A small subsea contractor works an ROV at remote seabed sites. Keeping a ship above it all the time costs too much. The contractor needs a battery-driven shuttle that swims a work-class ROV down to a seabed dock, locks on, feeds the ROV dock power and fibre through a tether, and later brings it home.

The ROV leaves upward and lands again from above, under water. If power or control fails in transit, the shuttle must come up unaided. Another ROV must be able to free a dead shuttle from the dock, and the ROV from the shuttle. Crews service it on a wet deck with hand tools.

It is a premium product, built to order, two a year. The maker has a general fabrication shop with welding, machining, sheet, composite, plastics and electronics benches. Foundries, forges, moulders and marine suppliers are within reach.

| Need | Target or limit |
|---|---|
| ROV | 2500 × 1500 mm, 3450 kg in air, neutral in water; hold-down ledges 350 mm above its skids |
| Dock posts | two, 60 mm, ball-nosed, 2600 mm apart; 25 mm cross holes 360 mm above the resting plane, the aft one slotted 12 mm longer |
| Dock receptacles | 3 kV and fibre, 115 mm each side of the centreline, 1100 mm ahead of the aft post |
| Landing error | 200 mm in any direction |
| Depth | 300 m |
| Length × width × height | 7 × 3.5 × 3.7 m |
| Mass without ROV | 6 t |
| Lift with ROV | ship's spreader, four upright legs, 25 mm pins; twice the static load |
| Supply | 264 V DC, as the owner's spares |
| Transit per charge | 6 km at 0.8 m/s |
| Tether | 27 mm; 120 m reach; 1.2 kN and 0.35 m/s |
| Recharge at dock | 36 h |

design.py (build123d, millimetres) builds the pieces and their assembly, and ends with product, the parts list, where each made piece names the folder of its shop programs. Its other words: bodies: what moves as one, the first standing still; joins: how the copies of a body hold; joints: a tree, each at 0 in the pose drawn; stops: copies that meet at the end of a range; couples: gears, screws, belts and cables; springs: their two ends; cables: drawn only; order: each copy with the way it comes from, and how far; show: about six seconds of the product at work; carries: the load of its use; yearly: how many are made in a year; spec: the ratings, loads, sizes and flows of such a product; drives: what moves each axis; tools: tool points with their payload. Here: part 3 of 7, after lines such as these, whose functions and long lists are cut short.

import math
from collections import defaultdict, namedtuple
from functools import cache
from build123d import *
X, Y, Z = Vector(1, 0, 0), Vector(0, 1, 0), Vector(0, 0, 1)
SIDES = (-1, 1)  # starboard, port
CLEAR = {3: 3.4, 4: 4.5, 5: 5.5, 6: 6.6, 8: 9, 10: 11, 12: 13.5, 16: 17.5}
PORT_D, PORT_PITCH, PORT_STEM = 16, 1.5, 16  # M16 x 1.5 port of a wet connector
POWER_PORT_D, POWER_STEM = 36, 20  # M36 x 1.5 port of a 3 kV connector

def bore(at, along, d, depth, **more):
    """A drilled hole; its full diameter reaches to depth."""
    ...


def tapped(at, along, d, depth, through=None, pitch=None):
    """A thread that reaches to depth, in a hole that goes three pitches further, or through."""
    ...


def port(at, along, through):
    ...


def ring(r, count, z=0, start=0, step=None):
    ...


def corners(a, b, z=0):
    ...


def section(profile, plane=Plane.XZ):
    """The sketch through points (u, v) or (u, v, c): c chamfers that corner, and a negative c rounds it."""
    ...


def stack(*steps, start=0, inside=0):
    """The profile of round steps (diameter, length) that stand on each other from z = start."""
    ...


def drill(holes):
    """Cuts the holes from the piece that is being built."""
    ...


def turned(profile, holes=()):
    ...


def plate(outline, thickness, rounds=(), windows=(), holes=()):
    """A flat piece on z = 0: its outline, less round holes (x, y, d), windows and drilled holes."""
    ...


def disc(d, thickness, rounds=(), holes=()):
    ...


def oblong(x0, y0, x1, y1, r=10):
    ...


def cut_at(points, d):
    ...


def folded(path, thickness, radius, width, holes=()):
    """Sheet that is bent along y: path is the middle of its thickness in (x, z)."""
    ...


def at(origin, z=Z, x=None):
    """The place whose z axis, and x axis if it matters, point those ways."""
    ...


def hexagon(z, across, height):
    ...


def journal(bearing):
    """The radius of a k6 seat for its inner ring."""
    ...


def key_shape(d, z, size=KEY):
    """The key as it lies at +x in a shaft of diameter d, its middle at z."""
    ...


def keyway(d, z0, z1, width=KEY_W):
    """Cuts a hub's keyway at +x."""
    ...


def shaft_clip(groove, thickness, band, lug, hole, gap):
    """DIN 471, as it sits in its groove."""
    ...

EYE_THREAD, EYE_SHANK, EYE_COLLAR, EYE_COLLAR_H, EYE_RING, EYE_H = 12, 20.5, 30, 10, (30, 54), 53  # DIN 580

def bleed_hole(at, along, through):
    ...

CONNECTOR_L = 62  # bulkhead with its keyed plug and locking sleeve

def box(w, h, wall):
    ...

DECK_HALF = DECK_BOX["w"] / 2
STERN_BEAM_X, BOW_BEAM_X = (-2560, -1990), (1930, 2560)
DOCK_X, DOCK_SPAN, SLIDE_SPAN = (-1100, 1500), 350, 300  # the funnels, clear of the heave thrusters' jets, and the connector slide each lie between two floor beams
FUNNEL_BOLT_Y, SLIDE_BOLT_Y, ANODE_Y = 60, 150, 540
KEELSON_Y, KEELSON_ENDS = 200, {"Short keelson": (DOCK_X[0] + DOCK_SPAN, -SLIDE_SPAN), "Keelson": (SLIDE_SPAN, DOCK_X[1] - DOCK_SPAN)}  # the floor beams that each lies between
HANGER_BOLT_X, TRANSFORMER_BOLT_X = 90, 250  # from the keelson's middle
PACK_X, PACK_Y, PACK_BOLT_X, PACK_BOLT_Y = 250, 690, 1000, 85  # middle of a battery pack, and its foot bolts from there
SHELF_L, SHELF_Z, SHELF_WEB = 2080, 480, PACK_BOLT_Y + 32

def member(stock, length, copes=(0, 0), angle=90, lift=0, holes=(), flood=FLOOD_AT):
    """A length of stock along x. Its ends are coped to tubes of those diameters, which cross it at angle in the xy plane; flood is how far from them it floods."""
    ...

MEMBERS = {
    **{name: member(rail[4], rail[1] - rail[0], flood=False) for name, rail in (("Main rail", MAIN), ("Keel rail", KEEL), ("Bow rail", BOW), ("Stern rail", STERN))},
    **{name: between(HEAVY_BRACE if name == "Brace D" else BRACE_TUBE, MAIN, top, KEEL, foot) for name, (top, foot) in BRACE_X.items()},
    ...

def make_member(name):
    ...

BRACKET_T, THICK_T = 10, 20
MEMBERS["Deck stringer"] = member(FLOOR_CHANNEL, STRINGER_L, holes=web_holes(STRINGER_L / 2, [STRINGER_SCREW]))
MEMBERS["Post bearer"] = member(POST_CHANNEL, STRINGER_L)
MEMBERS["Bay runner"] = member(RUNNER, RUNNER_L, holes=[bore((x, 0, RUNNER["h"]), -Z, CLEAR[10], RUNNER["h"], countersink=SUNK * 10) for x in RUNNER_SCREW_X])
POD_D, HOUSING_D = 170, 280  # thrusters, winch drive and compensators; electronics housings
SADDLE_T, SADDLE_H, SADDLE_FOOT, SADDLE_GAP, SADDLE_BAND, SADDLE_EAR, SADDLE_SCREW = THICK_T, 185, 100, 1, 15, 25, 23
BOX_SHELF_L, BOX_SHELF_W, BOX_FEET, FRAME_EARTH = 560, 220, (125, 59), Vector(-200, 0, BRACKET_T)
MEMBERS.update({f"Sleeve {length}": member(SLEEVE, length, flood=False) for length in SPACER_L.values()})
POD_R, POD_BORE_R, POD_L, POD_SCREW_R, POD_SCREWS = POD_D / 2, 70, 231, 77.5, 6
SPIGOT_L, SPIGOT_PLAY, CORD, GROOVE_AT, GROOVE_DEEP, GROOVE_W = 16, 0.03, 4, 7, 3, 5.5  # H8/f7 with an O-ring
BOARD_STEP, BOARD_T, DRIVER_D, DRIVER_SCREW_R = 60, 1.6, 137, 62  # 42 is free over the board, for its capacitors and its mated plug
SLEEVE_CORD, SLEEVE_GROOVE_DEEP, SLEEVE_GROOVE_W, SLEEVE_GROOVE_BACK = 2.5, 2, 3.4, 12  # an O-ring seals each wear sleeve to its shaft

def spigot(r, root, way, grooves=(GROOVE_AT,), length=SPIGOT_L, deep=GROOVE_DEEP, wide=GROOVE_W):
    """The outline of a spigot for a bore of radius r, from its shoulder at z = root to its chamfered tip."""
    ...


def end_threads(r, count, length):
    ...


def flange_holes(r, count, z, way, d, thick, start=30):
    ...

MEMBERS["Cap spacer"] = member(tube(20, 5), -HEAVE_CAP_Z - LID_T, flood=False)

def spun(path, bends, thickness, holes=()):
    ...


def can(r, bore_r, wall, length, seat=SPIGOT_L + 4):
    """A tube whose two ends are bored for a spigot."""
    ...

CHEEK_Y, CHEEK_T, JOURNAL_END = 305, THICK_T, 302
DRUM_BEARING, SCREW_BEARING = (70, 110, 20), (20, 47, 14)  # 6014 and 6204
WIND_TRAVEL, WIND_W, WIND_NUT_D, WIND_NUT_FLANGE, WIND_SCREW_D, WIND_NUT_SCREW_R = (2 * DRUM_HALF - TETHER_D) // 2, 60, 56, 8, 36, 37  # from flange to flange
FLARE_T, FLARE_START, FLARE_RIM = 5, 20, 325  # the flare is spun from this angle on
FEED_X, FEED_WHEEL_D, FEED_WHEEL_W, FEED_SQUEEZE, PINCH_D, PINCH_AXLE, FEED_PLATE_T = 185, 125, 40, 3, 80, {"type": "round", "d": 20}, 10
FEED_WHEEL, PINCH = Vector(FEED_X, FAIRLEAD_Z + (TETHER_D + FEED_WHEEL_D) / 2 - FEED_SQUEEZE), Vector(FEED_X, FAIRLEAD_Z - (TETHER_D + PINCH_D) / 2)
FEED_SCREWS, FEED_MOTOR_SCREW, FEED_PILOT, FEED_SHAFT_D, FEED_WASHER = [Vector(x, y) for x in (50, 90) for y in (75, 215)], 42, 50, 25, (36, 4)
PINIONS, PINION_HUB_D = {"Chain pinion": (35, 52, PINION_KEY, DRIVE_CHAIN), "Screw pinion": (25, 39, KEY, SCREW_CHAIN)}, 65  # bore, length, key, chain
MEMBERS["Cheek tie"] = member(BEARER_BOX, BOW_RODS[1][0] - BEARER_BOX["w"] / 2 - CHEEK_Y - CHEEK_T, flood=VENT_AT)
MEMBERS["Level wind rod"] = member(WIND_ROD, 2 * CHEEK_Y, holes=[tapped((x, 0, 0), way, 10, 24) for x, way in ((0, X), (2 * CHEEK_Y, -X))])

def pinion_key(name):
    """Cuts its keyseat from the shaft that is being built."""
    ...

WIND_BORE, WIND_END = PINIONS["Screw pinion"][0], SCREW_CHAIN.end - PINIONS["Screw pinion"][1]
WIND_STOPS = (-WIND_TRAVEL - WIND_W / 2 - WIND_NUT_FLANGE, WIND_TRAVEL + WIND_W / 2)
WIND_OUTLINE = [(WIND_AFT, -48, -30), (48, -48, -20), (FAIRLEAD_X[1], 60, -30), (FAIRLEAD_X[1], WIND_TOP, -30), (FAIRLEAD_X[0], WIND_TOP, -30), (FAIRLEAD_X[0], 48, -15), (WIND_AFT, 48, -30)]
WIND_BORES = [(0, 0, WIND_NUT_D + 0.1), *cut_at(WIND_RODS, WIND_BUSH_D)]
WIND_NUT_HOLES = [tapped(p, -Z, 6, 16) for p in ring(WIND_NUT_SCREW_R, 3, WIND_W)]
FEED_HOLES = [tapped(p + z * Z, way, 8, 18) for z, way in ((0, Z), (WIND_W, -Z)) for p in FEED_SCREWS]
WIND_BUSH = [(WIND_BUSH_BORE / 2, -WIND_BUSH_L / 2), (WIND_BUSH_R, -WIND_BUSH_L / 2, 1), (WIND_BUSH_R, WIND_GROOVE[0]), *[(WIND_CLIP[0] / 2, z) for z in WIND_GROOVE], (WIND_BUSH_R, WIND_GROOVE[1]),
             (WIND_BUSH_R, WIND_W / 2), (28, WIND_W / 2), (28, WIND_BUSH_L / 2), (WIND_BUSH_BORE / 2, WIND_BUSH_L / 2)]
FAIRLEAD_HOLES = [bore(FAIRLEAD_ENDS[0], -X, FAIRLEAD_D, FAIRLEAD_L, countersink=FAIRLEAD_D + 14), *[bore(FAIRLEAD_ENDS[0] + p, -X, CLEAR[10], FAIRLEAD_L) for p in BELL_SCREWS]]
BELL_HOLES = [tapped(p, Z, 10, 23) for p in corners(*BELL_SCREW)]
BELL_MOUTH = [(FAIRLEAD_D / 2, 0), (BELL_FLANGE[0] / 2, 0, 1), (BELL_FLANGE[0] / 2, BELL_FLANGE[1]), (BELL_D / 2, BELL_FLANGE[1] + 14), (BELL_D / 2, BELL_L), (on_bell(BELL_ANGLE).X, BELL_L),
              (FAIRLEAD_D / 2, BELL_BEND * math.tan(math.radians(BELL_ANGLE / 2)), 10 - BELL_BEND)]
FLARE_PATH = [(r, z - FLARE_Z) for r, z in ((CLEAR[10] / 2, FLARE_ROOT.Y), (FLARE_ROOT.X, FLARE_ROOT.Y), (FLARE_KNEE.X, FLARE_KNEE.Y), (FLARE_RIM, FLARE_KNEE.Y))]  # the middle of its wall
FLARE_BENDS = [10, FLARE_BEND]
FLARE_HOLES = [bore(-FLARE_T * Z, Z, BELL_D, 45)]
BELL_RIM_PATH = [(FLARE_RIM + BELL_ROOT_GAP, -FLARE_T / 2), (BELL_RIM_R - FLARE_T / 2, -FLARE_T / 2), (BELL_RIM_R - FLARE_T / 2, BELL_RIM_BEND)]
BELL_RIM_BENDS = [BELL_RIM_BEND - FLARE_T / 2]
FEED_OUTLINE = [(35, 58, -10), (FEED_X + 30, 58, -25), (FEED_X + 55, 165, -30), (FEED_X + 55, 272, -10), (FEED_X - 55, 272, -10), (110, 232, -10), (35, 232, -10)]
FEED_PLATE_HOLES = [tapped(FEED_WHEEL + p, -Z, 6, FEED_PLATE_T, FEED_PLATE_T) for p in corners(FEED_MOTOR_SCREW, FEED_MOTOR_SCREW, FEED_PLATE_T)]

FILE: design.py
MEMBERS["Pinch axle"] = member(PINCH_AXLE, WIND_W, holes=[tapped((x, 0, 0), way, 8, 18) for x, way in ((0, X), (WIND_W, -X))])
PINCH_ROLLER = [(PINCH_AXLE["d"] / 2 + 0.15, 0.5, 1), (PINCH_D / 2, 0.5, 2), (PINCH_D / 2, WIND_W - 0.5, 2), (PINCH_AXLE["d"] / 2 + 0.15, WIND_W - 0.5, 1)]
# the gearmotor's z runs along its shaft from the middle of the wheel, and its motor stands up along y
FEED_FACE, FEED_CASE, FEED_MOTOR, FEED_SHAFT_END = -WIND_W / 2 - FEED_PLATE_T, (90, 90), (70, 200), FEED_WHEEL_W / 2 - 0.5
FEED_MOTOR_Z = FEED_FACE - 50
FEED_PORT = Vector(0, FEED_MOTOR[1] - 30, FEED_MOTOR_Z + FEED_MOTOR[0] / 2 + 5)
FEED_MOTOR_HOLES, FEED_SHAFT_HOLES = [tapped(FEED_PORT, -Z, PORT_D, PORT_STEM + 3, pitch=PORT_PITCH)], [tapped(FEED_SHAFT_END * Z, -Z, 8, 19)]


def make_level_wind_screw():
    shoulder, end, collar = JOURNAL_END - SCREW_BEARING[2], (2 * journal(SCREW_BEARING), SCREW_BEARING[2]), WIND_END - WIND_STOPS[1]
    with BuildPart() as screw:
        revolve(section(stack(end, (WIND_BORE, shoulder + WIND_STOPS[0] - collar), (50, collar), (WIND_SCREW_D, WIND_STOPS[1] - WIND_STOPS[0]), (50, collar), (WIND_BORE - 0.02, shoulder - WIND_END), end, start=-JOURNAL_END)), Axis.Z)
        pinion_key("Screw pinion")
    return screw.part


def make_level_wind_nut():
    return turned(stack((WIND_NUT_D, WIND_W), (90, WIND_NUT_FLANGE), start=-WIND_W / 2, inside=WIND_SCREW_D + 0.1), flange_holes(WIND_NUT_SCREW_R, 3, WIND_W / 2 + WIND_NUT_FLANGE, -Z, 6, WIND_NUT_FLANGE, 0))


def make_level_wind_carriage():
    return plate(WIND_OUTLINE, WIND_W, WIND_BORES, holes=WIND_NUT_HOLES + FAIRLEAD_HOLES + FEED_HOLES)


def make_bell_mouth():
    return turned(BELL_MOUTH, BELL_HOLES)


def make_bell_flare():
    return spun(FLARE_PATH, FLARE_BENDS, FLARE_T, FLARE_HOLES)


def make_bell_rim():
    return spun(BELL_RIM_PATH, BELL_RIM_BENDS, FLARE_T)


def make_feeder_plate():
    return plate(FEED_OUTLINE, FEED_PLATE_T, [*cut_at([FEED_WHEEL], FEED_PILOT + 0.3), *cut_at([PINCH, *FEED_SCREWS], CLEAR[8])], holes=FEED_PLATE_HOLES)


def make_pinch_axle():
    return make_member("Pinch axle")


def make_pinch_roller():
    return turned(PINCH_ROLLER)


def make_feed_wheel():
    half = FEED_WHEEL_W / 2
    with BuildPart() as wheel:
        revolve(section([(FEED_SHAFT_D / 2, -half, 0.5), (FEED_WHEEL_D / 2, -half, -4), (FEED_WHEEL_D / 2, half, -4), (FEED_SHAFT_D / 2, half, 0.5)]), Axis.Z)
        keyway(FEED_SHAFT_D, -half, half)
    return wheel.part


def make_feed_washer():
    return disc(*FEED_WASHER, [(0, 0, CLEAR[8])])

def make_feeder_gearmotor():
    (d, length), flange, hole = FEED_CASE, 2 * FEED_MOTOR_SCREW + 20, 16.05
    with BuildPart() as case:
        with BuildSketch(Plane.XY.offset(FEED_FACE)):
            RectangleRounded(flange, flange, 10)
        extrude(amount=-10)
        revolve(section([(0, FEED_FACE - length), (d / 2, FEED_FACE - length, 3), (d / 2, FEED_FACE), (FEED_PILOT / 2, FEED_FACE), (FEED_PILOT / 2, FEED_FACE + 4, 0.5), (0, FEED_FACE + 4)]), Axis.Z)
        with BuildSketch(Plane((0, 0, FEED_MOTOR_Z), z_dir=Y)):
            Circle(FEED_MOTOR[0] / 2)
        extrude(amount=FEED_MOTOR[1])
        with BuildSketch(Plane(FEED_PORT, z_dir=-Z)):
            Circle(16)
        extrude(amount=FEED_PORT.Z - FEED_MOTOR_Z)
        revolve(section([(0, FEED_FACE - 70), (20.05, FEED_FACE - 70), (20.05, FEED_FACE - 20), (hole, FEED_FACE - 20), (hole, 0), (0, 0)]), Axis.Z, mode=Mode.SUBTRACT)
        drill([*[bore(p, -Z, CLEAR[6], 10) for p in corners(FEED_MOTOR_SCREW, FEED_MOTOR_SCREW, FEED_FACE)], *FEED_MOTOR_HOLES])
    return case.part


def make_feeder_shaft():
    with BuildPart() as shaft:
        revolve(section(stack((40, 49.8), (32, 20.1 - FEED_FACE - FEED_WHEEL_W / 2), (FEED_SHAFT_D - 0.02, FEED_SHAFT_END + FEED_WHEEL_W / 2), start=FEED_FACE - 69.9)), Axis.Z)
        add(key_shape(FEED_SHAFT_D, 0), mode=Mode.SUBTRACT)
        drill(FEED_SHAFT_HOLES)
    return shaft.part


def make_wind_bush():
    return turned(WIND_BUSH)


# the drive's oil-filled can
DRIVE_FRONT, DRIVE_L, DRIVE_WALL, DRIVE_CAP_T, DRIVE_SADDLE_Y = 195, 400, 18, 30, 110
DRIVE_SEAL, DRIVE_SCREW_R, DRIVE_FLANGE_D, DRIVE_BODY_D, DRIVE_PILOT, DRIVE_CAP_BORE, ROTOR_SHAFT = (40, 55, 7), 57, 130, 100, 80, 46, 14
REDUCER_FACE = DRIVE_FRONT - SPIGOT_L
REDUCER_SCREW_R, REDUCER_NOTCH = 58, 15  # four M8 clamp the reducer to the cap, and go in through notches in its rear flange
MOTOR_FACE, MOTOR_BACK, BRAKE_L, BRAKE_SCREW_R, ENCODER_L = REDUCER_FACE - 124, REDUCER_FACE - 264, 43, 43, 24
BRAKE_BACK = MOTOR_BACK - BRAKE_L
DRIVE_BARREL = can(POD_R, POD_BORE_R, DRIVE_WALL, DRIVE_L)
DRIVE_BARREL_HOLES = end_threads(POD_SCREW_R, POD_SCREWS, DRIVE_L)
DRIVE_CAP = [(DRIVE_PILOT / 2, REDUCER_FACE, 0.5), *spigot(POD_BORE_R, DRIVE_FRONT, -1)[::-1], (POD_R, DRIVE_FRONT, 0.5), (POD_R, DRIVE_FRONT + DRIVE_CAP_T, 1), (DRIVE_CAP_BORE / 2, DRIVE_FRONT + DRIVE_CAP_T), (DRIVE_CAP_BORE / 2, DRIVE_FRONT + DRIVE_CAP_T - 5),
             (DRIVE_SEAL[1] / 2, DRIVE_FRONT + DRIVE_CAP_T - 5), (DRIVE_SEAL[1] / 2, REDUCER_FACE + 5, 0.5), (DRIVE_PILOT / 2, REDUCER_FACE + 5)]
DRIVE_CAP_HOLES = [*flange_holes(POD_SCREW_R, POD_SCREWS, DRIVE_FRONT + DRIVE_CAP_T, -Z, 6, DRIVE_CAP_T), *[tapped(p, Z, 8, 16) for p in ring(REDUCER_SCREW_R, 4, REDUCER_FACE, 45)]]
REDUCER_HOLES = [*flange_holes(REDUCER_SCREW_R, 4, REDUCER_FACE - 12, Z, 8, 12, 45), *[tapped(p, Z, 6, 12, 12) for p in ring(DRIVE_SCREW_R, 4, MOTOR_FACE)], *[bore(p, Z, REDUCER_NOTCH, 12) for p in ring(REDUCER_SCREW_R, 4, MOTOR_FACE, 45)]]
MOTOR_HOLES = [*flange_holes(DRIVE_SCREW_R, 4, MOTOR_FACE - 10, Z, 6, 10, 0), *[tapped(p, Z, 5, 10) for p in ring(BRAKE_SCREW_R, 3, MOTOR_BACK)]]
BRAKE_HOLES = [*flange_holes(BRAKE_SCREW_R, 3, BRAKE_BACK, Z, 5, BRAKE_L, 0), *[tapped(p, Z, 3, 8) for p in ring(22, 2, BRAKE_BACK, 90)]]


def make_drive_barrel():
    return turned(DRIVE_BARREL, DRIVE_BARREL_HOLES)


def make_drive_cap():
    return turned(DRIVE_CAP, DRIVE_CAP_HOLES)


def make_reducer_case():
    f, b, r, R, hole = REDUCER_FACE, MOTOR_FACE, DRIVE_BODY_D / 2, DRIVE_FLANGE_D / 2, DRIVE_SEAL[0] / 2 + 0.05
    return turned([(15.05, b), (R, b), (R, b + 12), (r, b + 12), (r, f - 12), (R, f - 12), (R, f), (DRIVE_PILOT / 2 - 0.03, f), (DRIVE_PILOT / 2 - 0.03, f + 4), (hole, f + 4), (hole, f - 36), (40, f - 36), (40, b + 30), (15.05, b + 30)], REDUCER_HOLES)


def make_reducer_output():
    hole, length, _, chain = PINIONS["Chain pinion"]
    with BuildPart() as output:
        revolve(section(stack((78, 30), (DRIVE_SEAL[0], chain.end - length - REDUCER_FACE + 36.1), (hole - 0.02, length), start=REDUCER_FACE - 66.1)), Axis.Z)
        pinion_key("Chain pinion")
    return output.part


def motor_key(z0, z1, mode=Mode.ADD):
    """A DIN 6885 key 5 x 5 at +x on the motor's shaft, or the way for it."""
    add(Solid.make_box(ROTOR_SHAFT / 2 + (2 if mode == Mode.ADD else 2.3), 5, z1 - z0, Plane((0, -2.5, z0))), mode=mode)


def make_reducer_input():
    top = REDUCER_FACE - 66.6
    with BuildPart() as hub:
        revolve(section([(ROTOR_SHAFT / 2, MOTOR_FACE + 2), (15, MOTOR_FACE + 2), (15, MOTOR_FACE + 30.1), (22, MOTOR_FACE + 30.1), (22, top), (0, top), (0, MOTOR_FACE + 32), (ROTOR_SHAFT / 2, MOTOR_FACE + 32)]), Axis.Z)
        motor_key(MOTOR_FACE, MOTOR_FACE + 30, Mode.SUBTRACT)
    return hub.part


def make_winch_motor():
    f, b, r, hole = MOTOR_FACE, MOTOR_BACK, DRIVE_BODY_D / 2, ROTOR_SHAFT / 2 + 0.05
    return turned([(hole, b), (r, b, 1), (r, f - 10), (DRIVE_FLANGE_D / 2, f - 10), (DRIVE_FLANGE_D / 2, f), (hole, f), (hole, f - 20), (29, f - 20), (29, b + 20), (hole, b + 20)], MOTOR_HOLES)


def make_winch_rotor():
    """With the keys that it is sold with; its shaft is k6."""
    with BuildPart() as rotor:
        revolve(section(stack((ROTOR_SHAFT + 0.01, BRAKE_L + ENCODER_L + 16.1), (56, MOTOR_FACE - MOTOR_BACK - 40.2), (ROTOR_SHAFT + 0.01, 50.1), start=BRAKE_BACK - ENCODER_L + 4)), Axis.Z)
        motor_key(MOTOR_FACE + 4, MOTOR_FACE + 28)
        motor_key(MOTOR_BACK - 17, MOTOR_BACK - 1)
    return rotor.part


def make_winch_brake():
    return turned([(12, BRAKE_BACK), (51.5, BRAKE_BACK, 1), (51.5, MOTOR_BACK), (38, MOTOR_BACK), (38, MOTOR_BACK - 7.2), (12, MOTOR_BACK - 7.2)], BRAKE_HOLES)


def make_brake_disc():
    with BuildPart() as hub:
        revolve(section(stack((23, 11), (74, 7), start=MOTOR_BACK - 18.1, inside=ROTOR_SHAFT)), Axis.Z)
        motor_key(BRAKE_BACK, MOTOR_BACK, Mode.SUBTRACT)
    return hub.part


def make_winch_encoder():
    return turned([(0, BRAKE_BACK - ENCODER_L), (29, BRAKE_BACK - ENCODER_L, 1), (29, BRAKE_BACK), (16.5, BRAKE_BACK), (16.5, BRAKE_BACK - ENCODER_L + 3), (0, BRAKE_BACK - ENCODER_L + 3)], flange_holes(22, 2, BRAKE_BACK - ENCODER_L, Z, 3, ENCODER_L, 90))


def make_encoder_ring():
    return turned(stack((32, 12), start=BRAKE_BACK - 16, inside=ROTOR_SHAFT + 0.06))


# ---------------------------------------------------------------- docking gear

FUNNEL_T, FUNNEL_MOUTH, FUNNEL_RIM, FUNNEL_TOP, FUNNEL_H, DOCK_BORE, DOCK_THROAT = 6, 300, 380, 58, 245, 62, 96  # the cone runs on into the lock body, so the ball-nosed post meets no ledge
FUNNEL_PATH = [(DOCK_THROAT / 2, -FUNNEL_T / 2), (FUNNEL_TOP, -FUNNEL_T / 2), (FUNNEL_MOUTH, FUNNEL_H - 1.5 * FUNNEL_T), (FUNNEL_RIM, FUNNEL_H - 1.5 * FUNNEL_T)]  # the middle of its wall, mouth up
FUNNEL_BENDS = [15, 25]
FUNNEL_HOLES = [bore(p, Z, CLEAR[10], FUNNEL_T) for p in corners(DOCK_SPAN, FUNNEL_BOLT_Y, FUNNEL_H - 2 * FUNNEL_T)]
LOCK_W, LOCK_BACK, LOCK_FRONT, BOLT_D, BOLT_PLAY, BOLT_L, BOLT_TIP, LOCK_STROKE = 100, -145, 65, 25, 0.3, 98, 4, 80
LOCK_SLOT = 12  # the stern bore is this much longer than wide, like the cross hole of its post, so that only the bow lock sets the place fore and aft
ACTUATOR_SCREW, ACTUATOR_FLANGE_T, ACTUATOR_ROD, ACTUATOR_MOTOR, LOCK_REACH = 35, 12, 20, 230, 13
# a paddle to ISO 13628-8 stands on the tail of each lock's actuator: with it another ROV's jaw winds the bolt out of a dead lock, in 20 turns
PADDLE, PADDLE_STEM, LOCK_PORT = (100, 20, 60), (30, 25), Vector(48, 0, 50 - LOCK_STROKE - ACTUATOR_MOTOR)
SWITCH_GAP, SWITCH_LAP = 1, 2  # at each end of its stroke the bolt lies 2 past a switch's middle, at half its sensing range
SWITCH_Y = (LOCK_BACK + LOCK_REACH + SWITCH_LAP, LOCK_BACK + LOCK_REACH + LOCK_STROKE + BOLT_L - BOLT_TIP - SWITCH_LAP)
LOCK_SWITCHES = [Vector(0, y, (LOCK_W + BOLT_D) / 2 + SWITCH_GAP) for y in SWITCH_Y]
SWITCH_D, SWITCH_L, SWITCH_NUT, SWITCH_NUT_T = 12, 72, 17, 4  # IEC 60947-5-2, M12 x 1
SWITCH_NUT_HOLES = [tapped((0, 0, SWITCH_NUT_T), -Z, SWITCH_D, SWITCH_NUT_T, SWITCH_NUT_T, 1)]
LOCK_AXIS = Vector(0, LOCK_BACK, LOCK_W / 2)
LOCK_HOLES = {"top": [tapped((0, y, LOCK_W), -Z, SWITCH_D, (LOCK_W - BOLT_D) / 2 + 2, (LOCK_W - BOLT_D) / 2 + 2, 1) for y in SWITCH_Y],
              "bottom": [bore((0, 0, 0), Z, DOCK_BORE, 20, countersink=DOCK_THROAT)],
              "back": [bore(LOCK_AXIS, Y, BOLT_D - 0.5, LOCK_FRONT - LOCK_BACK, ream=BOLT_D), *[tapped(LOCK_AXIS + Vector(p.X, 0, p.Y), Y, 8, 16) for p in corners(ACTUATOR_SCREW, ACTUATOR_SCREW)]]}
BOLT_THREAD, BOLT_RELIEF = (-18, -3), 7.6
LOCK_BOLT = [(0, BOLT_THREAD[0]), (5, BOLT_THREAD[0], 1), (5, BOLT_THREAD[1]), (BOLT_RELIEF / 2, BOLT_THREAD[1]), (BOLT_RELIEF / 2, 0), ((BOLT_D - BOLT_PLAY) / 2, 0, 0.5), ((BOLT_D - BOLT_PLAY) / 2, BOLT_L - BOLT_TIP), (9.5, BOLT_L), (0, BOLT_L)]
LOCK_BOLT_HOLES = [bore((-BOLT_D / 2, 0, 20), X, 6, BOLT_D)]  # for a tommy bar
SLIDE_STROKE, SLIDE_BASE_T, SLIDE_ROD, SLIDE_ROD_X, SLIDE_H, BRIDGE_T, CARRIAGE_TOP, CARRIAGE_T = 150, 12, {"type": "round", "d": 20}, 150, 250, 15, 225, 20
PLUG_Y, PLUG_D, PLUG_L, PLUG_SCREW_R, PLUG_TAIL, SLIDE_SWITCH_X, BUSH_D, BUSH_L = 115, 80, 145, 52, 70, 90, 25, 45
SLIDE_REACH = SLIDE_H + BRIDGE_T - CARRIAGE_TOP
MEMBERS["Slide rod"] = member(SLIDE_ROD, SLIDE_H, holes=[tapped((x, 0, 0), way, 10, 24) for x, way in ((0, X), (SLIDE_H, -X))])
SLIDE_SWITCHES = [Vector(SLIDE_SWITCH_X, 0, z) for z in (CARRIAGE_TOP - CARRIAGE_T - SLIDE_STROKE - SWITCH_GAP, CARRIAGE_TOP + SWITCH_GAP)]
SLIDE_BASE_HOLES = [tapped((SLIDE_SWITCH_X, 0, SLIDE_BASE_T), -Z, SWITCH_D, SLIDE_BASE_T, SLIDE_BASE_T, 1), *[bore((side * SLIDE_ROD_X, 0, SLIDE_BASE_T), -Z, CLEAR[10], SLIDE_BASE_T) for side in SIDES]]
BRIDGE_HOLES = [tapped((SLIDE_SWITCH_X, 0, BRIDGE_T), -Z, SWITCH_D, BRIDGE_T, BRIDGE_T, 1), *[bore((side * SLIDE_ROD_X, 0, BRIDGE_T), -Z, CLEAR[10], BRIDGE_T) for side in SIDES], *[tapped(p, -Z, 8, BRIDGE_T, BRIDGE_T) for p in corners(ACTUATOR_SCREW, ACTUATOR_SCREW, BRIDGE_T)]]
CARRIAGE_HOLES = [bore((0, 0, CARRIAGE_T), -Z, CLEAR[10], CARRIAGE_T), *[bore((side * SLIDE_ROD_X, 0, CARRIAGE_T), -Z, BUSH_D - 0.5, CARRIAGE_T, ream=BUSH_D) for side in SIDES],
                  *[tapped(p + side * PLUG_Y * Y, -Z, 8, CARRIAGE_T, CARRIAGE_T) for side in SIDES for p in ring(PLUG_SCREW_R, 4, CARRIAGE_T, 45)]]
BUSH_R, BUSH_CLIP_T, BUSH_GROOVE_D, BUSH_GROOVE = BUSH_D / 2 + 0.03, 1.2, 23.9, (-CARRIAGE_T - 1.3, -CARRIAGE_T)  # DIN 471
SLIDE_BUSH = [(SLIDE_ROD["d"] / 2 + 0.1, -BUSH_L), (BUSH_R, -BUSH_L, 0.6), (BUSH_R, BUSH_GROOVE[0]), *[(BUSH_GROOVE_D / 2, z) for z in BUSH_GROOVE], (BUSH_R, BUSH_GROOVE[1]), (BUSH_R, 0), (17, 0), (17, 4), (SLIDE_ROD["d"] / 2 + 0.1, 4)]


def make_dock_funnel():
    return spun(FUNNEL_PATH, FUNNEL_BENDS, FUNNEL_T, FUNNEL_HOLES)


def lock_body(slot):
    with BuildPart() as body:
        with Locations((0, LOCK_BACK, 0)):
            Box(LOCK_W, LOCK_FRONT - LOCK_BACK, LOCK_W, align=(Align.CENTER, Align.MIN, Align.MIN))
        with BuildSketch():  # for the dock's 60 post
            SlotOverall(DOCK_BORE + slot, DOCK_BORE) if slot else Circle(DOCK_BORE / 2)
        extrude(amount=LOCK_W, mode=Mode.SUBTRACT)
        drill([h for holes in LOCK_HOLES.values() for h in holes])
    return body.part


def make_lock_body():
    return lock_body(0)


def make_slotted_lock_body():
    return lock_body(LOCK_SLOT)


def make_lock_bolt():
    return turned(LOCK_BOLT, LOCK_BOLT_HOLES)


ACTUATOR_PORTS = {"Lock": (LOCK_PORT, X), "Slide": (-(SLIDE_STROKE + ACTUATOR_MOTOR) * Z, -Z)}


def actuator_holes(kind):
    p, way = ACTUATOR_PORTS[kind]
    return [tapped(p, -way, PORT_D, PORT_STEM + 3, pitch=PORT_PITCH)]


def actuator(kind, stroke):
    """It pushes along +z from its flange on z = 0."""
    end, rod = -stroke - ACTUATOR_MOTOR, ACTUATOR_ROD / 2 + 0.05
    with BuildPart() as case:
        with BuildSketch():
            RectangleRounded(2 * ACTUATOR_SCREW + 22, 2 * ACTUATOR_SCREW + 22, 10)
            Circle(rod, mode=Mode.SUBTRACT)
        extrude(amount=-ACTUATOR_FLANGE_T)
        revolve(section([(0, end), (42, end, 3), (42, end + 150, 3), (36, end + 150), (36, -ACTUATOR_FLANGE_T), (rod, -ACTUATOR_FLANGE_T), (rod, -20), (25, -20), (25, -50 - stroke), (0, -50 - stroke)]), Axis.Z)
        if kind == "Lock":
            with BuildSketch(Plane(LOCK_PORT, z_dir=-X)):
                Circle(16)
            extrude(amount=LOCK_PORT.X)
            revolve(section(stack(PADDLE_STEM, start=end - PADDLE_STEM[1])), Axis.Z)
            with BuildSketch(Plane.XY.offset(end - PADDLE_STEM[1])):
                RectangleRounded(*PADDLE[:2], 6)
            extrude(amount=-PADDLE[2])
        drill([*[bore(p, -Z, CLEAR[8], ACTUATOR_FLANGE_T) for p in corners(ACTUATOR_SCREW, ACTUATOR_SCREW)], *actuator_holes(kind)])
    return case.part


def ram_holes(reach):
    return [tapped((0, 0, reach), -Z, 10, 24)]


def ram(stroke, reach):
    return turned(stack((49.9, 30), (ACTUATOR_ROD, 20 + stroke + reach), start=-50 - stroke), ram_holes(reach))


def make_lock_actuator():
    return actuator("Lock", LOCK_STROKE)


def make_lock_ram():
    return ram(LOCK_STROKE, LOCK_REACH)


def make_slide_actuator():
    return actuator("Slide", SLIDE_STROKE)


def make_slide_ram():
    return ram(SLIDE_STROKE, SLIDE_REACH)


def make_proximity_switch():
    """Its sensing face is on z = 0."""
    return turned([(0, 0), (SWITCH_D / 2, 0, 0.5), (SWITCH_D / 2, SWITCH_L - 6), (4, SWITCH_L), (0, SWITCH_L)])


def make_switch_nut():
    with BuildPart() as nut:
        hexagon(0, SWITCH_NUT, SWITCH_NUT_T)
        drill(SWITCH_NUT_HOLES)
    return nut.part


def make_slide_base():
    return plate(oblong(-SLIDE_SPAN - 40, -200, SLIDE_SPAN + 40, 200, 30), SLIDE_BASE_T, [(0, 0, 30), *[(0, side * PLUG_Y, PLUG_D + 30) for side in SIDES], *cut_at(corners(SLIDE_SPAN, SLIDE_BOLT_Y), CLEAR[10])], holes=SLIDE_BASE_HOLES)


def make_slide_bridge():
    return plate(oblong(-SLIDE_ROD_X - 25, -48, SLIDE_ROD_X + 25, 48, 20), BRIDGE_T, [(0, 0, ACTUATOR_ROD + 6)], holes=BRIDGE_HOLES)


def make_slide_carriage():
    quarter = [(SLIDE_ROD_X + 30, 25, -15), (55, PLUG_Y + 70, -30)]
    outline = [(i * x, k * y, r) for i, k, way in ((1, 1, 1), (-1, 1, -1), (-1, -1, 1), (1, -1, -1)) for x, y, r in quarter[::way]]
    return plate(outline, CARRIAGE_T, [(0, side * PLUG_Y, PLUG_D + 2) for side in SIDES], holes=CARRIAGE_HOLES)


def make_slide_rod():
    return make_member("Slide rod")


def make_slide_bush():
    return turned(SLIDE_BUSH)


def make_bush_clip():
    return shaft_clip(BUSH_GROOVE_D, BUSH_CLIP_T, 3, 2.4, 2, 4.2)


def make_wet_mate_plug():
    return turned([(0, 40 - PLUG_L), (28, 40 - PLUG_L), (28, 10 - PLUG_L), (36, -PLUG_L), (PLUG_D / 2, -PLUG_L), (PLUG_D / 2, 0), (62, 0), (62, 12, 1), (22, 12), (22, 40), (12, PLUG_TAIL), (0, PLUG_TAIL)], flange_holes(PLUG_SCREW_R, 4, 12, -Z, 8, 12, 45))


# The drop weight of 80 kg hangs on an electromagnet, and falls whenever its current ends: on command, at a leak, with a flat battery or a dead board. A turned seat keeps it from sliding.
# A non-magnetic shim on the magnet's face leaves 5 kN of hold with the current on, and about 20 N without, against the 680 N that the weight pulls in water.
HAT_T, HAT_R, HAT_H, HAT_HALF, HAT_W, MAGNET_D, MAGNET_L, MAGNET_SCREW_X, MAGNET_TAIL, MAGNET_SHIM_T = 6, 10, 200, 140, 240, 150, 63, 35, 35, 0.5
WEIGHT_D, WEIGHT_L, WEIGHT_SEAT_R, WEIGHT_SEAT = 260, 200, MAGNET_D / 2 + 0.5, 4
HAT_PATH = [(side * x, z) for side in SIDES for x, z in [(KEELSON_Y + 40, HAT_T / 2), (HAT_HALF + HAT_T / 2, HAT_T / 2), (HAT_HALF + HAT_T / 2, HAT_H + HAT_T / 2)][::-side]]
MAGNET_POLE_D = 126  # its outer pole bears on the weight; inside this the face stands back by a non-magnetic shim, against remanence
WEIGHT_Z = HAT_H - MAGNET_L + WEIGHT_SEAT
# On deck, on the crane and afloat, springs hold two safety pins in a groove of the weight. Each is the nose of a piston with air behind it: the sea draws it by 40 m, and it is home again at 5 m.
# To hang a weight, a screw is turned into each pin's tail through its cylinder's plug hole, and draws it. Their z runs outward from the hanger's leg.
SAFETY_D, SAFETY_Z, SAFETY_PLAY, SAFETY_BITE, SAFETY_STROKE, SAFETY_HOLE = 20, 85, 1.2, 10, 20, 24  # the play in the groove takes the hanger's sag and what its bends stray
PISTON_D, PISTON_L, PISTON_TAIL_D, PISTON_GROOVES = 32, 36, 18, (10, 22)
PIN_SPRING = {"wire": 2.2, "outer": 24, "active_coils": 10, "free_length": 95, "fitted_length": 60}  # 70 N as fitted, and 110 N drawn
CYLINDER_D, CYLINDER_FLOOR, CYLINDER_SCREW_R, CYLINDER_DEEP = 60, 14, 23, PISTON_L + PIN_SPRING["fitted_length"]
SAFETY_TIP, SAFETY_END = WEIGHT_D / 2 - SAFETY_BITE - HAT_HALF - HAT_T, CYLINDER_DEEP - SAFETY_STROKE
SAFETY_PIN = [(0, SAFETY_TIP), (SAFETY_D / 2, SAFETY_TIP, 1), (SAFETY_D / 2, 0), *spigot(PISTON_D / 2, 0, 1, PISTON_GROOVES, PISTON_L, SLEEVE_GROOVE_DEEP, SLEEVE_GROOVE_W), (PISTON_TAIL_D / 2, PISTON_L), (PISTON_TAIL_D / 2, SAFETY_END, 1), (0, SAFETY_END)]
SAFETY_PIN_HOLES = [tapped((0, 0, SAFETY_END), -Z, 6, 15)]
PIN_CYLINDER = [(PISTON_D / 2, 0, 1.5), (CYLINDER_D / 2, 0, 1), (CYLINDER_D / 2, CYLINDER_DEEP + CYLINDER_FLOOR, 2), (0, CYLINDER_DEEP + CYLINDER_FLOOR), (0, CYLINDER_DEEP), (PISTON_D / 2, CYLINDER_DEEP)]
PIN_CYLINDER_HOLES = [*[tapped(p, Z, 6, 16) for p in ring(CYLINDER_SCREW_R, 4, 0, 45)], bleed_hole((0, 0, CYLINDER_DEEP + CYLINDER_FLOOR), -Z, CYLINDER_FLOOR)]
SAFETY_PINS = {side: at((side * (HAT_HALF + HAT_T), 0, SAFETY_Z), side * X) for side in SIDES}
WEIGHT_GROOVE, WEIGHT_GROOVE_R = [SAFETY_Z - WEIGHT_Z + side * (SAFETY_D / 2 + SAFETY_PLAY) for side in SIDES], WEIGHT_D / 2 - SAFETY_BITE - 2
DROP_WEIGHT = [(0, -WEIGHT_L), (WEIGHT_D / 2, -WEIGHT_L), (WEIGHT_D / 2, WEIGHT_GROOVE[0]), *[(WEIGHT_GROOVE_R, z) for z in WEIGHT_GROOVE], (WEIGHT_D / 2, WEIGHT_GROOVE[1]),
               (WEIGHT_D / 2, 0, 3), (WEIGHT_SEAT_R, 0, 1), (WEIGHT_SEAT_R, -WEIGHT_SEAT), (0, -WEIGHT_SEAT)]
HAT_HOLES = [*[bore(p, Z, CLEAR[10], HAT_T) for p in corners(KEELSON_Y, HANGER_BOLT_X)], *[bore(p, Z, CLEAR[8], HAT_T) for p in ring(MAGNET_SCREW_X, 2, HAT_H)], bore((0, 0, HAT_H), Z, 26, HAT_T),
             *[bore((place * Pos(p)).position, -side * X, d, HAT_T) for side, place in SAFETY_PINS.items() for p, d in [(0 * Z, SAFETY_HOLE), *[(p, CLEAR[6]) for p in ring(CYLINDER_SCREW_R, 4, 0, 45)]]]]
MAGNET_HOLES = [tapped(p, -Z, 8, 18) for p in ring(MAGNET_SCREW_X, 2)]


def make_weight_hanger():
    return folded(HAT_PATH, HAT_T, HAT_R, HAT_W, HAT_HOLES)


def make_release_magnet():
    return turned(stack((MAGNET_D, MAGNET_L), (18, MAGNET_TAIL), start=-MAGNET_L), [*MAGNET_HOLES, bore(-MAGNET_L * Z, Z, MAGNET_POLE_D, MAGNET_SHIM_T)])


def make_magnet_shim():
    return disc(MAGNET_POLE_D - 1, MAGNET_SHIM_T)


def make_drop_weight():
    return turned(DROP_WEIGHT)


def make_safety_pin():
    return turned(SAFETY_PIN, SAFETY_PIN_HOLES)


def make_pin_cylinder():
    return turned(PIN_CYLINDER, PIN_CYLINDER_HOLES)


def make_pin_spring():
    return turned(stack((PIN_SPRING["outer"], PIN_SPRING["fitted_length"]), inside=PIN_SPRING["outer"] - 2 * PIN_SPRING["wire"]))


# ---------------------------------------------------------------- battery packs
# An oil-filled case with eleven 12 V blocks
# The gas rises through slots in the lid into a pitched roof, whose crown, with the valve, is the highest place up to a trim of 2.8 degrees either way

CELL, CELLS, CELL_STEP, POST_X, POST_D, POST_H = (330, 171, 220), 11, 175, 130, 22, 14
CELL_PLAY, LINK_SLOT = 3, 2  # each way: moulded blocks are sold to within 2
TUB_T, TUB_R, TUB_HALF, TUB_L, TUB_H, TUB_END_T = 4, 5, CELL[0] / 2 + CELL_PLAY, CELLS * CELL_STEP + 1, 259, 15
RIM_T, RIM_W, PACK_LID_T, PACK_PORT = 12, 30, 8, (POST_X, 240)
ROOF_T, ROOF_R, ROOF_W, ROOF_HALF, ROOF_CROWN, ROOF_RISE, GABLE_OVER, VENT_BOSS_D, VALVE_H = 5, 10, 320, 960, 40, 45, 10, 50, 16
ROOF_PATH = [(side * x, z + ROOF_T / 2) for side in SIDES for x, z in [(ROOF_HALF, 0), (ROOF_CROWN, ROOF_RISE)][::-side]]
ROOF_HOLES = [bore((0, 0, ROOF_RISE + ROOF_T), -Z, VENT_BOSS_D, ROOF_T)]
LID_SLOT, LID_SLOT_X, LID_SLOT_Y = 30, (30, ROOF_W / 2 - 5), [k * CELL_STEP / 2 for k in range(1 - CELLS, CELLS)]
GASKET_T, GASKET_EDGES, SPACER_T, SPACER_EDGE = 3, (2, 8), 2.5, 8.1  # the lid is drawn down on a frame round the gasket, which squeezes it by a sixth
PACK_LID_Z = TUB_H + RIM_T + SPACER_T
TUB_PATH = [(side * (TUB_HALF + TUB_T / 2), z) for side in SIDES for z in (TUB_H, TUB_T / 2)[::-side]]
RIM_SCREWS = [*[Vector(side * (TUB_HALF + 19), 150 * k) for side in SIDES for k in range(-6, 7)], *[Vector(110 * k, side * (TUB_L / 2 + 26)) for side in SIDES for k in (-1, 0, 1)]]
RIM_OUTLINE = oblong(-TUB_HALF - RIM_W, -TUB_L / 2 - RIM_W - 8, TUB_HALF + RIM_W, TUB_L / 2 + RIM_W + 8, 20)
RIM_HOLES = [tapped(p + RIM_T * Z, -Z, 8, RIM_T, RIM_T) for p in RIM_SCREWS]
TUB_END_HOLES = [port((side * PACK_PORT[0], PACK_PORT[1], TUB_END_T), -Z, TUB_END_T) for side in SIDES]
CELL_HOLES = [tapped((side * POST_X, 0, CELL[2] + POST_H), -Z, 8, 12) for side in SIDES]
CLAMP_BOX, CLAMP_L, CLAMP_STRIP = box(50, 40, 4), 1900, 12  # a rubber strip under the lid's tube presses on the blocks
MEMBERS["Cell clamp"] = member(CLAMP_BOX, CLAMP_L)
VENT_BOSS_HOLES = [port(THICK_T * Z, -Z, THICK_T)]
FUSE_D, FUSE_H, CELL_LINK, LUG_BARREL = 30, 28, (28, 3), (16, 36)
PACK_EYE, PACK_EYE_HOLE, PACK_EYE_Z = (45, 70), 30, 150  # a pack is hauled out aft along its shelves, and lifted, by an eye on each end


def make_battery_tub():
    return folded(TUB_PATH, TUB_T, TUB_R, TUB_L)


def make_tub_end():
    half = TUB_HALF + TUB_T
    return plate([(-half, 0, -TUB_R - TUB_T), (half, 0, -TUB_R - TUB_T), (half, TUB_H), (-half, TUB_H)], TUB_END_T, holes=TUB_END_HOLES)


def rim_window(grow=0):
    return oblong(-TUB_HALF - grow, -TUB_L / 2 - grow, TUB_HALF + grow, TUB_L / 2 + grow, 6 + grow)


def make_tub_rim():
    return plate(RIM_OUTLINE, RIM_T, windows=[rim_window()], holes=RIM_HOLES)


def make_tub_foot():
    return plate(oblong(-SHELF_WEB, -130, SHELF_WEB, 30), BRACKET_T, [(side * PACK_BOLT_Y, 0, CLEAR[12]) for side in SIDES])


def make_pack_eye():
    half, reach = PACK_EYE
    return plate([(0, -half), (reach, -half / 2 - 8, -25), (reach, half / 2 + 8, -25), (0, half)], TUB_END_T, [(reach - 32, 0, PACK_EYE_HOLE)])


def make_battery_gasket():
    return plate(rim_window(GASKET_EDGES[1]), GASKET_T, windows=[rim_window(GASKET_EDGES[0])])


def make_gasket_frame():
    return plate(RIM_OUTLINE, SPACER_T, cut_at(RIM_SCREWS, CLEAR[8]), [rim_window(SPACER_EDGE)])


def make_battery_lid():
    slots = [oblong(side * LID_SLOT_X[0], y - LID_SLOT / 2, side * LID_SLOT_X[1], y + LID_SLOT / 2) for side in SIDES for y in LID_SLOT_Y]
    return plate(RIM_OUTLINE, PACK_LID_T, cut_at(RIM_SCREWS, CLEAR[8]), slots)


def make_lid_roof():
    return folded(ROOF_PATH, ROOF_T, ROOF_R, ROOF_W, ROOF_HOLES)


def make_lid_gable():
    half = [(ROOF_HALF + ROOF_T, 0), (ROOF_HALF + ROOF_T, GABLE_OVER), (ROOF_CROWN, ROOF_RISE + GABLE_OVER)]
    return plate(half + [(-x, z) for x, z in half[::-1]], ROOF_T)


def make_vent_boss():
    return disc(VENT_BOSS_D, THICK_T, holes=VENT_BOSS_HOLES)


def make_relief_valve():
    with BuildPart() as valve:
        revolve(section(stack((PORT_D, PORT_STEM), (20, VALVE_H), start=-PORT_STEM)), Axis.Z)
        hexagon(0, 22, 9)
    return valve.part


def make_clamp_strip():
    with BuildPart() as strip:
        Box(CLAMP_STRIP, CLAMP_L, CLAMP_STRIP, align=(Align.CENTER, Align.CENTER, Align.MAX))
    return strip.part


def make_cell_clamp():
    return make_member("Cell clamp")


def make_battery_block():
    with BuildPart() as block:
        with BuildSketch():
            RectangleRounded(*CELL[:2], 8)
        extrude(amount=CELL[2])
        chamfer(block.faces().sort_by(Axis.Z)[0].edges(), 5)
        with BuildSketch(Plane.XY.offset(CELL[2])):
            with GridLocations(2 * POST_X, 0, 2, 1):
                Circle(POST_D / 2)
        extrude(amount=POST_H)
        drill(CELL_HOLES)
    return block.part


def make_battery_fuse():
    return turned(stack((8, 9), (FUSE_D, FUSE_H), start=-9))


def make_cable_lug():
    with BuildPart() as lug:
        add(plate(oblong(-9, -LUG_BARREL[0] - 2, 9, 10, 4), CELL_LINK[1], [(0, 0, 8.4)]))
        with BuildSketch(Plane.XZ.offset(LUG_BARREL[0])):
            with Locations((0, CELL_LINK[1] - 1)):
                Circle(6)
        extrude(amount=LUG_BARREL[1] - LUG_BARREL[0])
    return lug.part


def make_cell_link():
    half, r = CELL_LINK[0] / 2, CLEAR[8] / 2
    return plate(oblong(-half, -half, half, CELL_STEP + half, 8), CELL_LINK[1], windows=[oblong(-r, y - r - LINK_SLOT, r, y + r + LINK_SLOT, 4) for y in (0, CELL_STEP)])


# ---------------------------------------------------------------- electronics housings
# Upright, with all connectors in the bottom cap

HOUSING, HOUSING_Y = Vector(BOW_BEAM_X[0] + DECK_HALF + SADDLE_H, 0, 390), {-1: -640, 1: 380}  # the port one stands further in, between the legs of a winch cheek
HOUSING_R, HOUSING_BORE_R, HOUSING_WALL, HALF_L, HOUSING_SCREW_R, HOUSING_CAP_T = HOUSING_D / 2, 125, 18, 420, 132.5, 25
BIG_SPIGOT, BIG_CORD = dict(grooves=(6, 17), length=30, deep=4, wide=6.5), 5
HOUSING_PORTS = ring(98, 14, -HOUSING_CAP_T)
TRAY_T, TRAY_R, TRAY_W, TRAY_FOOT, TRAY_Z, TRAY_TOP, TRAY_SCREW = 5, 8, 150, 50, BIG_SPIGOT["length"], 790, (35, 45)
SLOT_Z, SLOT_HOLE, UNIT_FLANGE = [160 + 172 * k for k in range(4)], (62, 72), 3
GUIDE_T, STANDOFF_L, IO_BOARD, IO_SCREWS, IO_SLOT = 8, 12, (140, 160), corners(SLOT_HOLE[0], 35), 2
IO_PEGS = [Vector(45.8, 64), Vector(61.9, 64)]  # of its Mega-Fit supply header
IO_POSTS = [Vector(p) for p in ((-30, -74), (30, -74), (-30, -18), (0, -18), (-28, 72), (8, 72), (46, 58))]  # behind the board's plugs
FAN = Vector(-60, 0)  # it draws the air up past the units and sends it down along the cold barrel
HOUSING_EARTH = Vector(-45, 0, TRAY_Z)
LEAK_PROBE, LEAK_PROBE_AT = (24, 14, 8), Vector(-50, -40, TRAY_Z)
# two halves, welded down to the lip of a spigot, which lines them up and keeps the root out of the bore: one barrel is longer than the lathe takes
LIP_T, LIP_L, GUIDE_PLAY = 4, 12, 2
RAW_BORE_R, WELD_BEVEL = HOUSING_R - HOUSING_WALL, HOUSING_WALL - LIP_T - 2
HALF_BARREL = [(RAW_BORE_R, 34), (HOUSING_BORE_R, 34), (HOUSING_BORE_R, 0, 2), (HOUSING_R, 0, 1), (HOUSING_R, HALF_L, WELD_BEVEL)]

HOUSING_HALF = [*HALF_BARREL, (RAW_BORE_R + LIP_T, HALF_L, 0.5), (RAW_BORE_R + LIP_T, HALF_L - LIP_L - 0.5), (RAW_BORE_R, HALF_L - LIP_L - 0.5, 1.5)]
SPIGOT_HALF = [*HALF_BARREL, (RAW_BORE_R + LIP_T - 0.05, HALF_L), (RAW_BORE_R + LIP_T - 0.05, HALF_L + LIP_L, 1), (RAW_BORE_R, HALF_L + LIP_L, 1.5)]
HOUSING_HALF_HOLES = [tapped(p, Z, 6, 18) for p in ring(HOUSING_SCREW_R, 6, 0, 30)]
HOUSING_CAP = [(0, -HOUSING_CAP_T), (HOUSING_R, -HOUSING_CAP_T, 1), (HOUSING_R, 0, 0.5), *spigot(HOUSING_BORE_R, 0, 1, **BIG_SPIGOT), (0, TRAY_Z)]
CAP_FLANGE_HOLES = [*flange_holes(HOUSING_SCREW_R, 6, -HOUSING_CAP_T, Z, 6, HOUSING_CAP_T), *[tapped(p, Z, 6, HOUSING_CAP_T, HOUSING_CAP_T) for p in ring(HOUSING_SCREW_R, 2, -HOUSING_CAP_T)]]  # two of its screws jack a cap off
CAP_VALVE = Vector(70, 0, -HOUSING_CAP_T)  # it lets off the pressure that a leak leaves inside
TOP_CAP_HOLES = [*CAP_FLANGE_HOLES, port(CAP_VALVE, Z, HOUSING_CAP_T + TRAY_Z), tapped(-HOUSING_CAP_T * Z, Z, EYE_THREAD, 24)]
TRAY_SCREWS = [Vector(TRAY_SCREW[0], side * TRAY_SCREW[1]) for side in SIDES]
CONNECTOR_CAP_HOLES = [*CAP_FLANGE_HOLES, *[port(p, Z, HOUSING_CAP_T + TRAY_Z) for p in HOUSING_PORTS], *[tapped(p + TRAY_Z * Z, -Z, 6, 14) for p in TRAY_SCREWS], tapped(HOUSING_EARTH, -Z, 6, 14)]
TRAY_PATH = [(TRAY_FOOT, TRAY_Z + TRAY_T / 2), (0, TRAY_Z + TRAY_T / 2), (0, TRAY_TOP - TRAY_T / 2), (TRAY_FOOT, TRAY_TOP - TRAY_T / 2)]
TRAY_FOOT_HOLES = [bore(p + TRAY_Z * Z, Z, CLEAR[6], TRAY_T) for p in TRAY_SCREWS]
TRAY_THREADS = [*[tapped((TRAY_T / 2, p.X, SLOT_Z[IO_SLOT] + p.Y), -X, 4, TRAY_T, TRAY_T) for p in IO_SCREWS + IO_POSTS], *[tapped((TRAY_T / 2, p.X, z + p.Y), -X, 4, TRAY_T, TRAY_T) for z in SLOT_Z for p in corners(*SLOT_HOLE)], *[tapped(p + TRAY_TOP * Z, -Z, 4, TRAY_T, TRAY_T) for p in TRAY_SCREWS]]
UNIT_SCREWS = [Vector(side * SLOT_HOLE[0], side * SLOT_HOLE[1]) for side in SIDES]
# bought units on the trays: width, height, depth, grooves between the cooling fins
UNITS = {"Mission computer": (96, 116, 60, 7), "Inertial unit": (110, 125, 85, 0), "Acoustic modem": (100, 120, 35, 0), "Fibre multiplexer": (96, 116, 45, 0),
         "Charger": (140, 128, 80, 9), "DC converter": (120, 125, 55, 8), "Winch controller": (110, 128, 70, 6), "Battery monitor": (100, 110, 35, 0), "Contactor": (66, 90, 75, 0), "Fuse block": (140, 110, 50, 0), "Precharge unit": (100, 100, 45, 5)}
TERMINAL = (50, 10, 16)


def make_housing_half():
    return turned(HOUSING_HALF, HOUSING_HALF_HOLES)


def make_spigot_half():
    return turned(SPIGOT_HALF, HOUSING_HALF_HOLES)


def make_top_cap():
    return turned(HOUSING_CAP, TOP_CAP_HOLES)


def make_connector_cap():
    return turned(HOUSING_CAP, CONNECTOR_CAP_HOLES)


def make_tray():
    return folded(TRAY_PATH, TRAY_T, TRAY_R, TRAY_W, TRAY_FOOT_HOLES + TRAY_THREADS)


def make_tray_guide():
    return disc(2 * (RAW_BORE_R - GUIDE_PLAY), GUIDE_T, [*cut_at(TRAY_SCREWS + [FAN + p for p in FAN_SCREWS], CLEAR[4]), *cut_at([FAN], FAN_BORE), *cut_at([(85 * X).rotate(Axis.Z, a) for a in (-35, 0, 35)], 40)])


# axial fan 80 x 80 x 25
FAN_S = 80  # side of the square frame
FAN_T = 25  # depth of the frame
FAN_P = 71.5  # pitch of the four screw holes
FAN_HOLE = 4.3  # screw hole
FAN_FL = 4  # thickness of each of the two flanges
FAN_BORE = 76.4  # air duct's inner diameter
FAN_HUB = 35  # rotor hub's diameter
FAN_BLADES = 7  # blades
FAN_ARMS = 4  # struts that hold the motor
FAN_ARM = 3  # depth of the struts
FAN_WIRE = 1.4  # lead's outer diameter


def make_fan_frame():
    with BuildPart() as frame:
        with BuildSketch(Plane.XY, Plane.XY.offset(FAN_T - FAN_FL)):
            RectangleRounded(FAN_S, FAN_S, (FAN_S - FAN_P) * 0.42)
        extrude(amount=FAN_FL)
        with Locations((0, 0, FAN_T / 2)):
            Cylinder(FAN_S / 2 - 0.2, FAN_T)
            Cylinder(FAN_BORE / 2, FAN_T, mode=Mode.SUBTRACT)
        with Locations((0, 0, FAN_ARM / 2)):
            Cylinder(FAN_HUB / 2, FAN_ARM)  # motor's base, with the circuit board inside
        reach = (FAN_BORE + 1 - FAN_HUB) / 2 + 1
        for k in range(FAN_ARMS):
            with Locations(Location((0, 0, 0), (0, 0, 360 / FAN_ARMS * k - 90)) * Location((FAN_HUB / 2 - 1 + reach / 2, 0, FAN_ARM / 2))):
                Box(reach, 2 * FAN_WIRE + 1.4, FAN_ARM)
        with Locations(*[(x, y, FAN_T / 2) for x in (-FAN_P / 2, FAN_P / 2) for y in (-FAN_P / 2, FAN_P / 2)]):
            Cylinder(FAN_HOLE / 2, FAN_T, mode=Mode.SUBTRACT)
        with Locations((0, -FAN_HUB / 2 + 1 - FAN_S / 2, FAN_WIRE / 2)):
            Box(2 * FAN_WIRE + 0.1, FAN_S, FAN_WIRE + 0.1, mode=Mode.SUBTRACT)  # the leads' channel, out through the flange
    return frame.part


def make_fan_rotor():
    low, high = FAN_ARM + 0.4, FAN_T - 0.5
    tall, tip = high - low - 0.8, FAN_BORE / 2 - 0.012 * FAN_S - 0.1
    with BuildPart() as blade:
        for r, lean in ((FAN_HUB / 2 - 0.6, 48), (tip + 2, 28)):
            c, s = math.cos(math.radians(lean)), math.sin(math.radians(lean))
            half = tall / s / 2 * 0.94
            with BuildSketch(Plane((r, 0, (low + high) / 2), (0, c, s), (1, 0, 0))):
                with BuildLine():
                    ThreePointArc((-half, 0), (0, half * 0.14 + 0.5 + FAN_S / 150), (half, 0))
                    ThreePointArc((half, 0), (0, half * 0.14), (-half, 0))
                make_face()
        loft()
        with Locations((0, 0, (low + high) / 2)):
            Cylinder(tip, high - low, mode=Mode.INTERSECT)
    with BuildPart() as rotor:
        with Locations((0, 0, (low + high) / 2)):
            Cylinder(FAN_HUB / 2, high - low)
        fillet(rotor.edges().group_by(Axis.Z)[-1], FAN_HUB * 0.04)
        for k in range(FAN_BLADES):
            add(blade.part.rotate(Axis.Z, 360 / FAN_BLADES * k))
    return rotor.part


def make_fan_leads():
    start, end = -FAN_HUB / 2 + 0.9, -FAN_S / 2 - 12
    with BuildPart() as leads:
        with Locations(*[Location((x, (start + end) / 2, FAN_WIRE / 2), (90, 0, 0)) for x in (-FAN_WIRE / 2, FAN_WIRE / 2)]):
            Cylinder(FAN_WIRE / 2 - 0.02, start - end)
    return leads.part


FAN_SCREWS = corners(FAN_P / 2, FAN_P / 2)


def make_unit(name):
    """On z = 0, with its terminals at its lower end."""
    w, h, deep, fins = UNITS[name]
    with BuildPart() as unit:
        with BuildSketch():
            RectangleRounded(2 * SLOT_HOLE[0] + 16, 2 * SLOT_HOLE[1] + 16, 6)
            with Locations(*corners(*SLOT_HOLE)):
                Circle(CLEAR[4] / 2, mode=Mode.SUBTRACT)
        extrude(amount=UNIT_FLANGE)
        with BuildSketch():
            RectangleRounded(w, h, 4)
        extrude(amount=deep)
        with Locations((0, -(h + TERMINAL[1]) / 2, UNIT_FLANGE + TERMINAL[2] / 2 + 8)):
            Box(*TERMINAL)
        if fins:
            with Locations((0, 0, deep)), GridLocations(w / (fins + 1), 0, fins, 1):
                Box(w / (fins + 1) - 4, h, 24, mode=Mode.SUBTRACT)
    return unit.part


def make_io_board():
    return plate(oblong(-IO_BOARD[0] / 2, -IO_BOARD[1] / 2, IO_BOARD[0] / 2, IO_BOARD[1] / 2, 3), BOARD_T, cut_at(IO_SCREWS, 4.3) + cut_at(IO_PEGS, 3))


STANDOFF_HOLES = [tapped((0, 0, STANDOFF_L), -Z, 4, 8, 8.5)]


def make_standoff():
    with BuildPart() as standoff:
        revolve(section(stack((4, TRAY_T), start=-TRAY_T)), Axis.Z)
        hexagon(0, 7, STANDOFF_L)
        drill(STANDOFF_HOLES)
    return standoff.part


def make_board_post():
    return make_standoff()


def make_blanking_plug():
    with BuildPart() as plug:
        revolve(section(stack((PORT_D, PORT_STEM), start=-PORT_STEM)), Axis.Z)
        hexagon(0, 22, 9)
    return plug.part


def make_hose_fitting():
    with BuildPart() as fitting:
        revolve(section(stack((PORT_D, PORT_STEM), (18, 20), (HOSE_D, CONNECTOR_L - 20), start=-PORT_STEM)), Axis.Z)
        hexagon(0, 22, 9)
        Cylinder(3.5, 3 * CONNECTOR_L, mode=Mode.SUBTRACT)
    return fitting.part


def make_depth_sensor():
    with BuildPart() as sensor:
        revolve(section(stack((PORT_D, PORT_STEM), (20, 45), start=-PORT_STEM)), Axis.Z)
        hexagon(0, 24, 10)
    return sensor.part


def make_leak_probe():
    length, width, height = LEAK_PROBE
    return plate(oblong(-length / 2, -width / 2, length / 2, width / 2, 2), height)


# ---------------------------------------------------------------- junction boxes, transformer and compensators

JUNCTION, JUNCTION_WALL, JUNCTION_FLOOR, JUNCTION_R, JUNCTION_LID_T = (300, 140, 90), 22, 16, 12, 15
JUNCTION_PORTS = [(Vector(x, side * JUNCTION[1] / 2, 48), side * Y) for side in SIDES for x in (-90, -30, 30, 90)]
JUNCTION_CORD, JUNCTION_GROOVE_AT, JUNCTION_GROOVE_W, JUNCTION_GROOVE_DEEP = 3, 4.5, 4, 2.4
JUNCTION_EARTH = (Vector(-110, 35, JUNCTION_FLOOR), Vector(-JUNCTION[0] / 2, 0, 45))  # inside and outside
JUNCTION_SCREWS = [Vector(i * (JUNCTION[0] / 2 - 7), k * (JUNCTION[1] / 2 - 7)) for i in (-1, 0, 1) for k in (-1, 0, 1) if i or k]
STRIP, STRIP_SCREW_X = (230, 44, 44), 105
JUNCTION_HOLES = {"top": [*[tapped(p + JUNCTION[2] * Z, -Z, 6, 16) for p in JUNCTION_SCREWS], *[tapped(p, -Z, 4, 9) for p in ring(STRIP_SCREW_X, 2, JUNCTION_FLOOR)]],
                  "bottom": [tapped(p, Z, 8, 18) for p in corners(*BOX_FEET)],
                  "sides": [tapped(p, -way, PORT_D, JUNCTION_WALL, JUNCTION_WALL, PORT_PITCH) for p, way in JUNCTION_PORTS]}
# the 3 kV cables meet in an earthed box of their own, with its own oil; nothing but their fibres goes on from there to the signal wiring
POWER_PORTS = [(Vector(x, side * JUNCTION[1] / 2, 48), side * Y) for side, xs in zip(SIDES, ((-90, 0, 90), (-90, 0))) for x in xs]
POWER_BOX_HOLES = {**JUNCTION_HOLES, "floor": [tapped(JUNCTION_EARTH[0], -Z, 6, 10, 12)],
                   "sides": [*[tapped(p, -way, POWER_PORT_D if way.Y < 0 else PORT_D, JUNCTION_WALL, JUNCTION_WALL, PORT_PITCH) for p, way in POWER_PORTS], tapped(JUNCTION_EARTH[1], X, 6, 10)]}
JUNCTION_OUTLINE = oblong(-JUNCTION[0] / 2, -JUNCTION[1] / 2, JUNCTION[0] / 2, JUNCTION[1] / 2, 8)
TRANSFORMER_D, TRANSFORMER_L, TRANSFORMER_Z, TRANSFORMER_FOOT_T = 280, 580, 150, 12
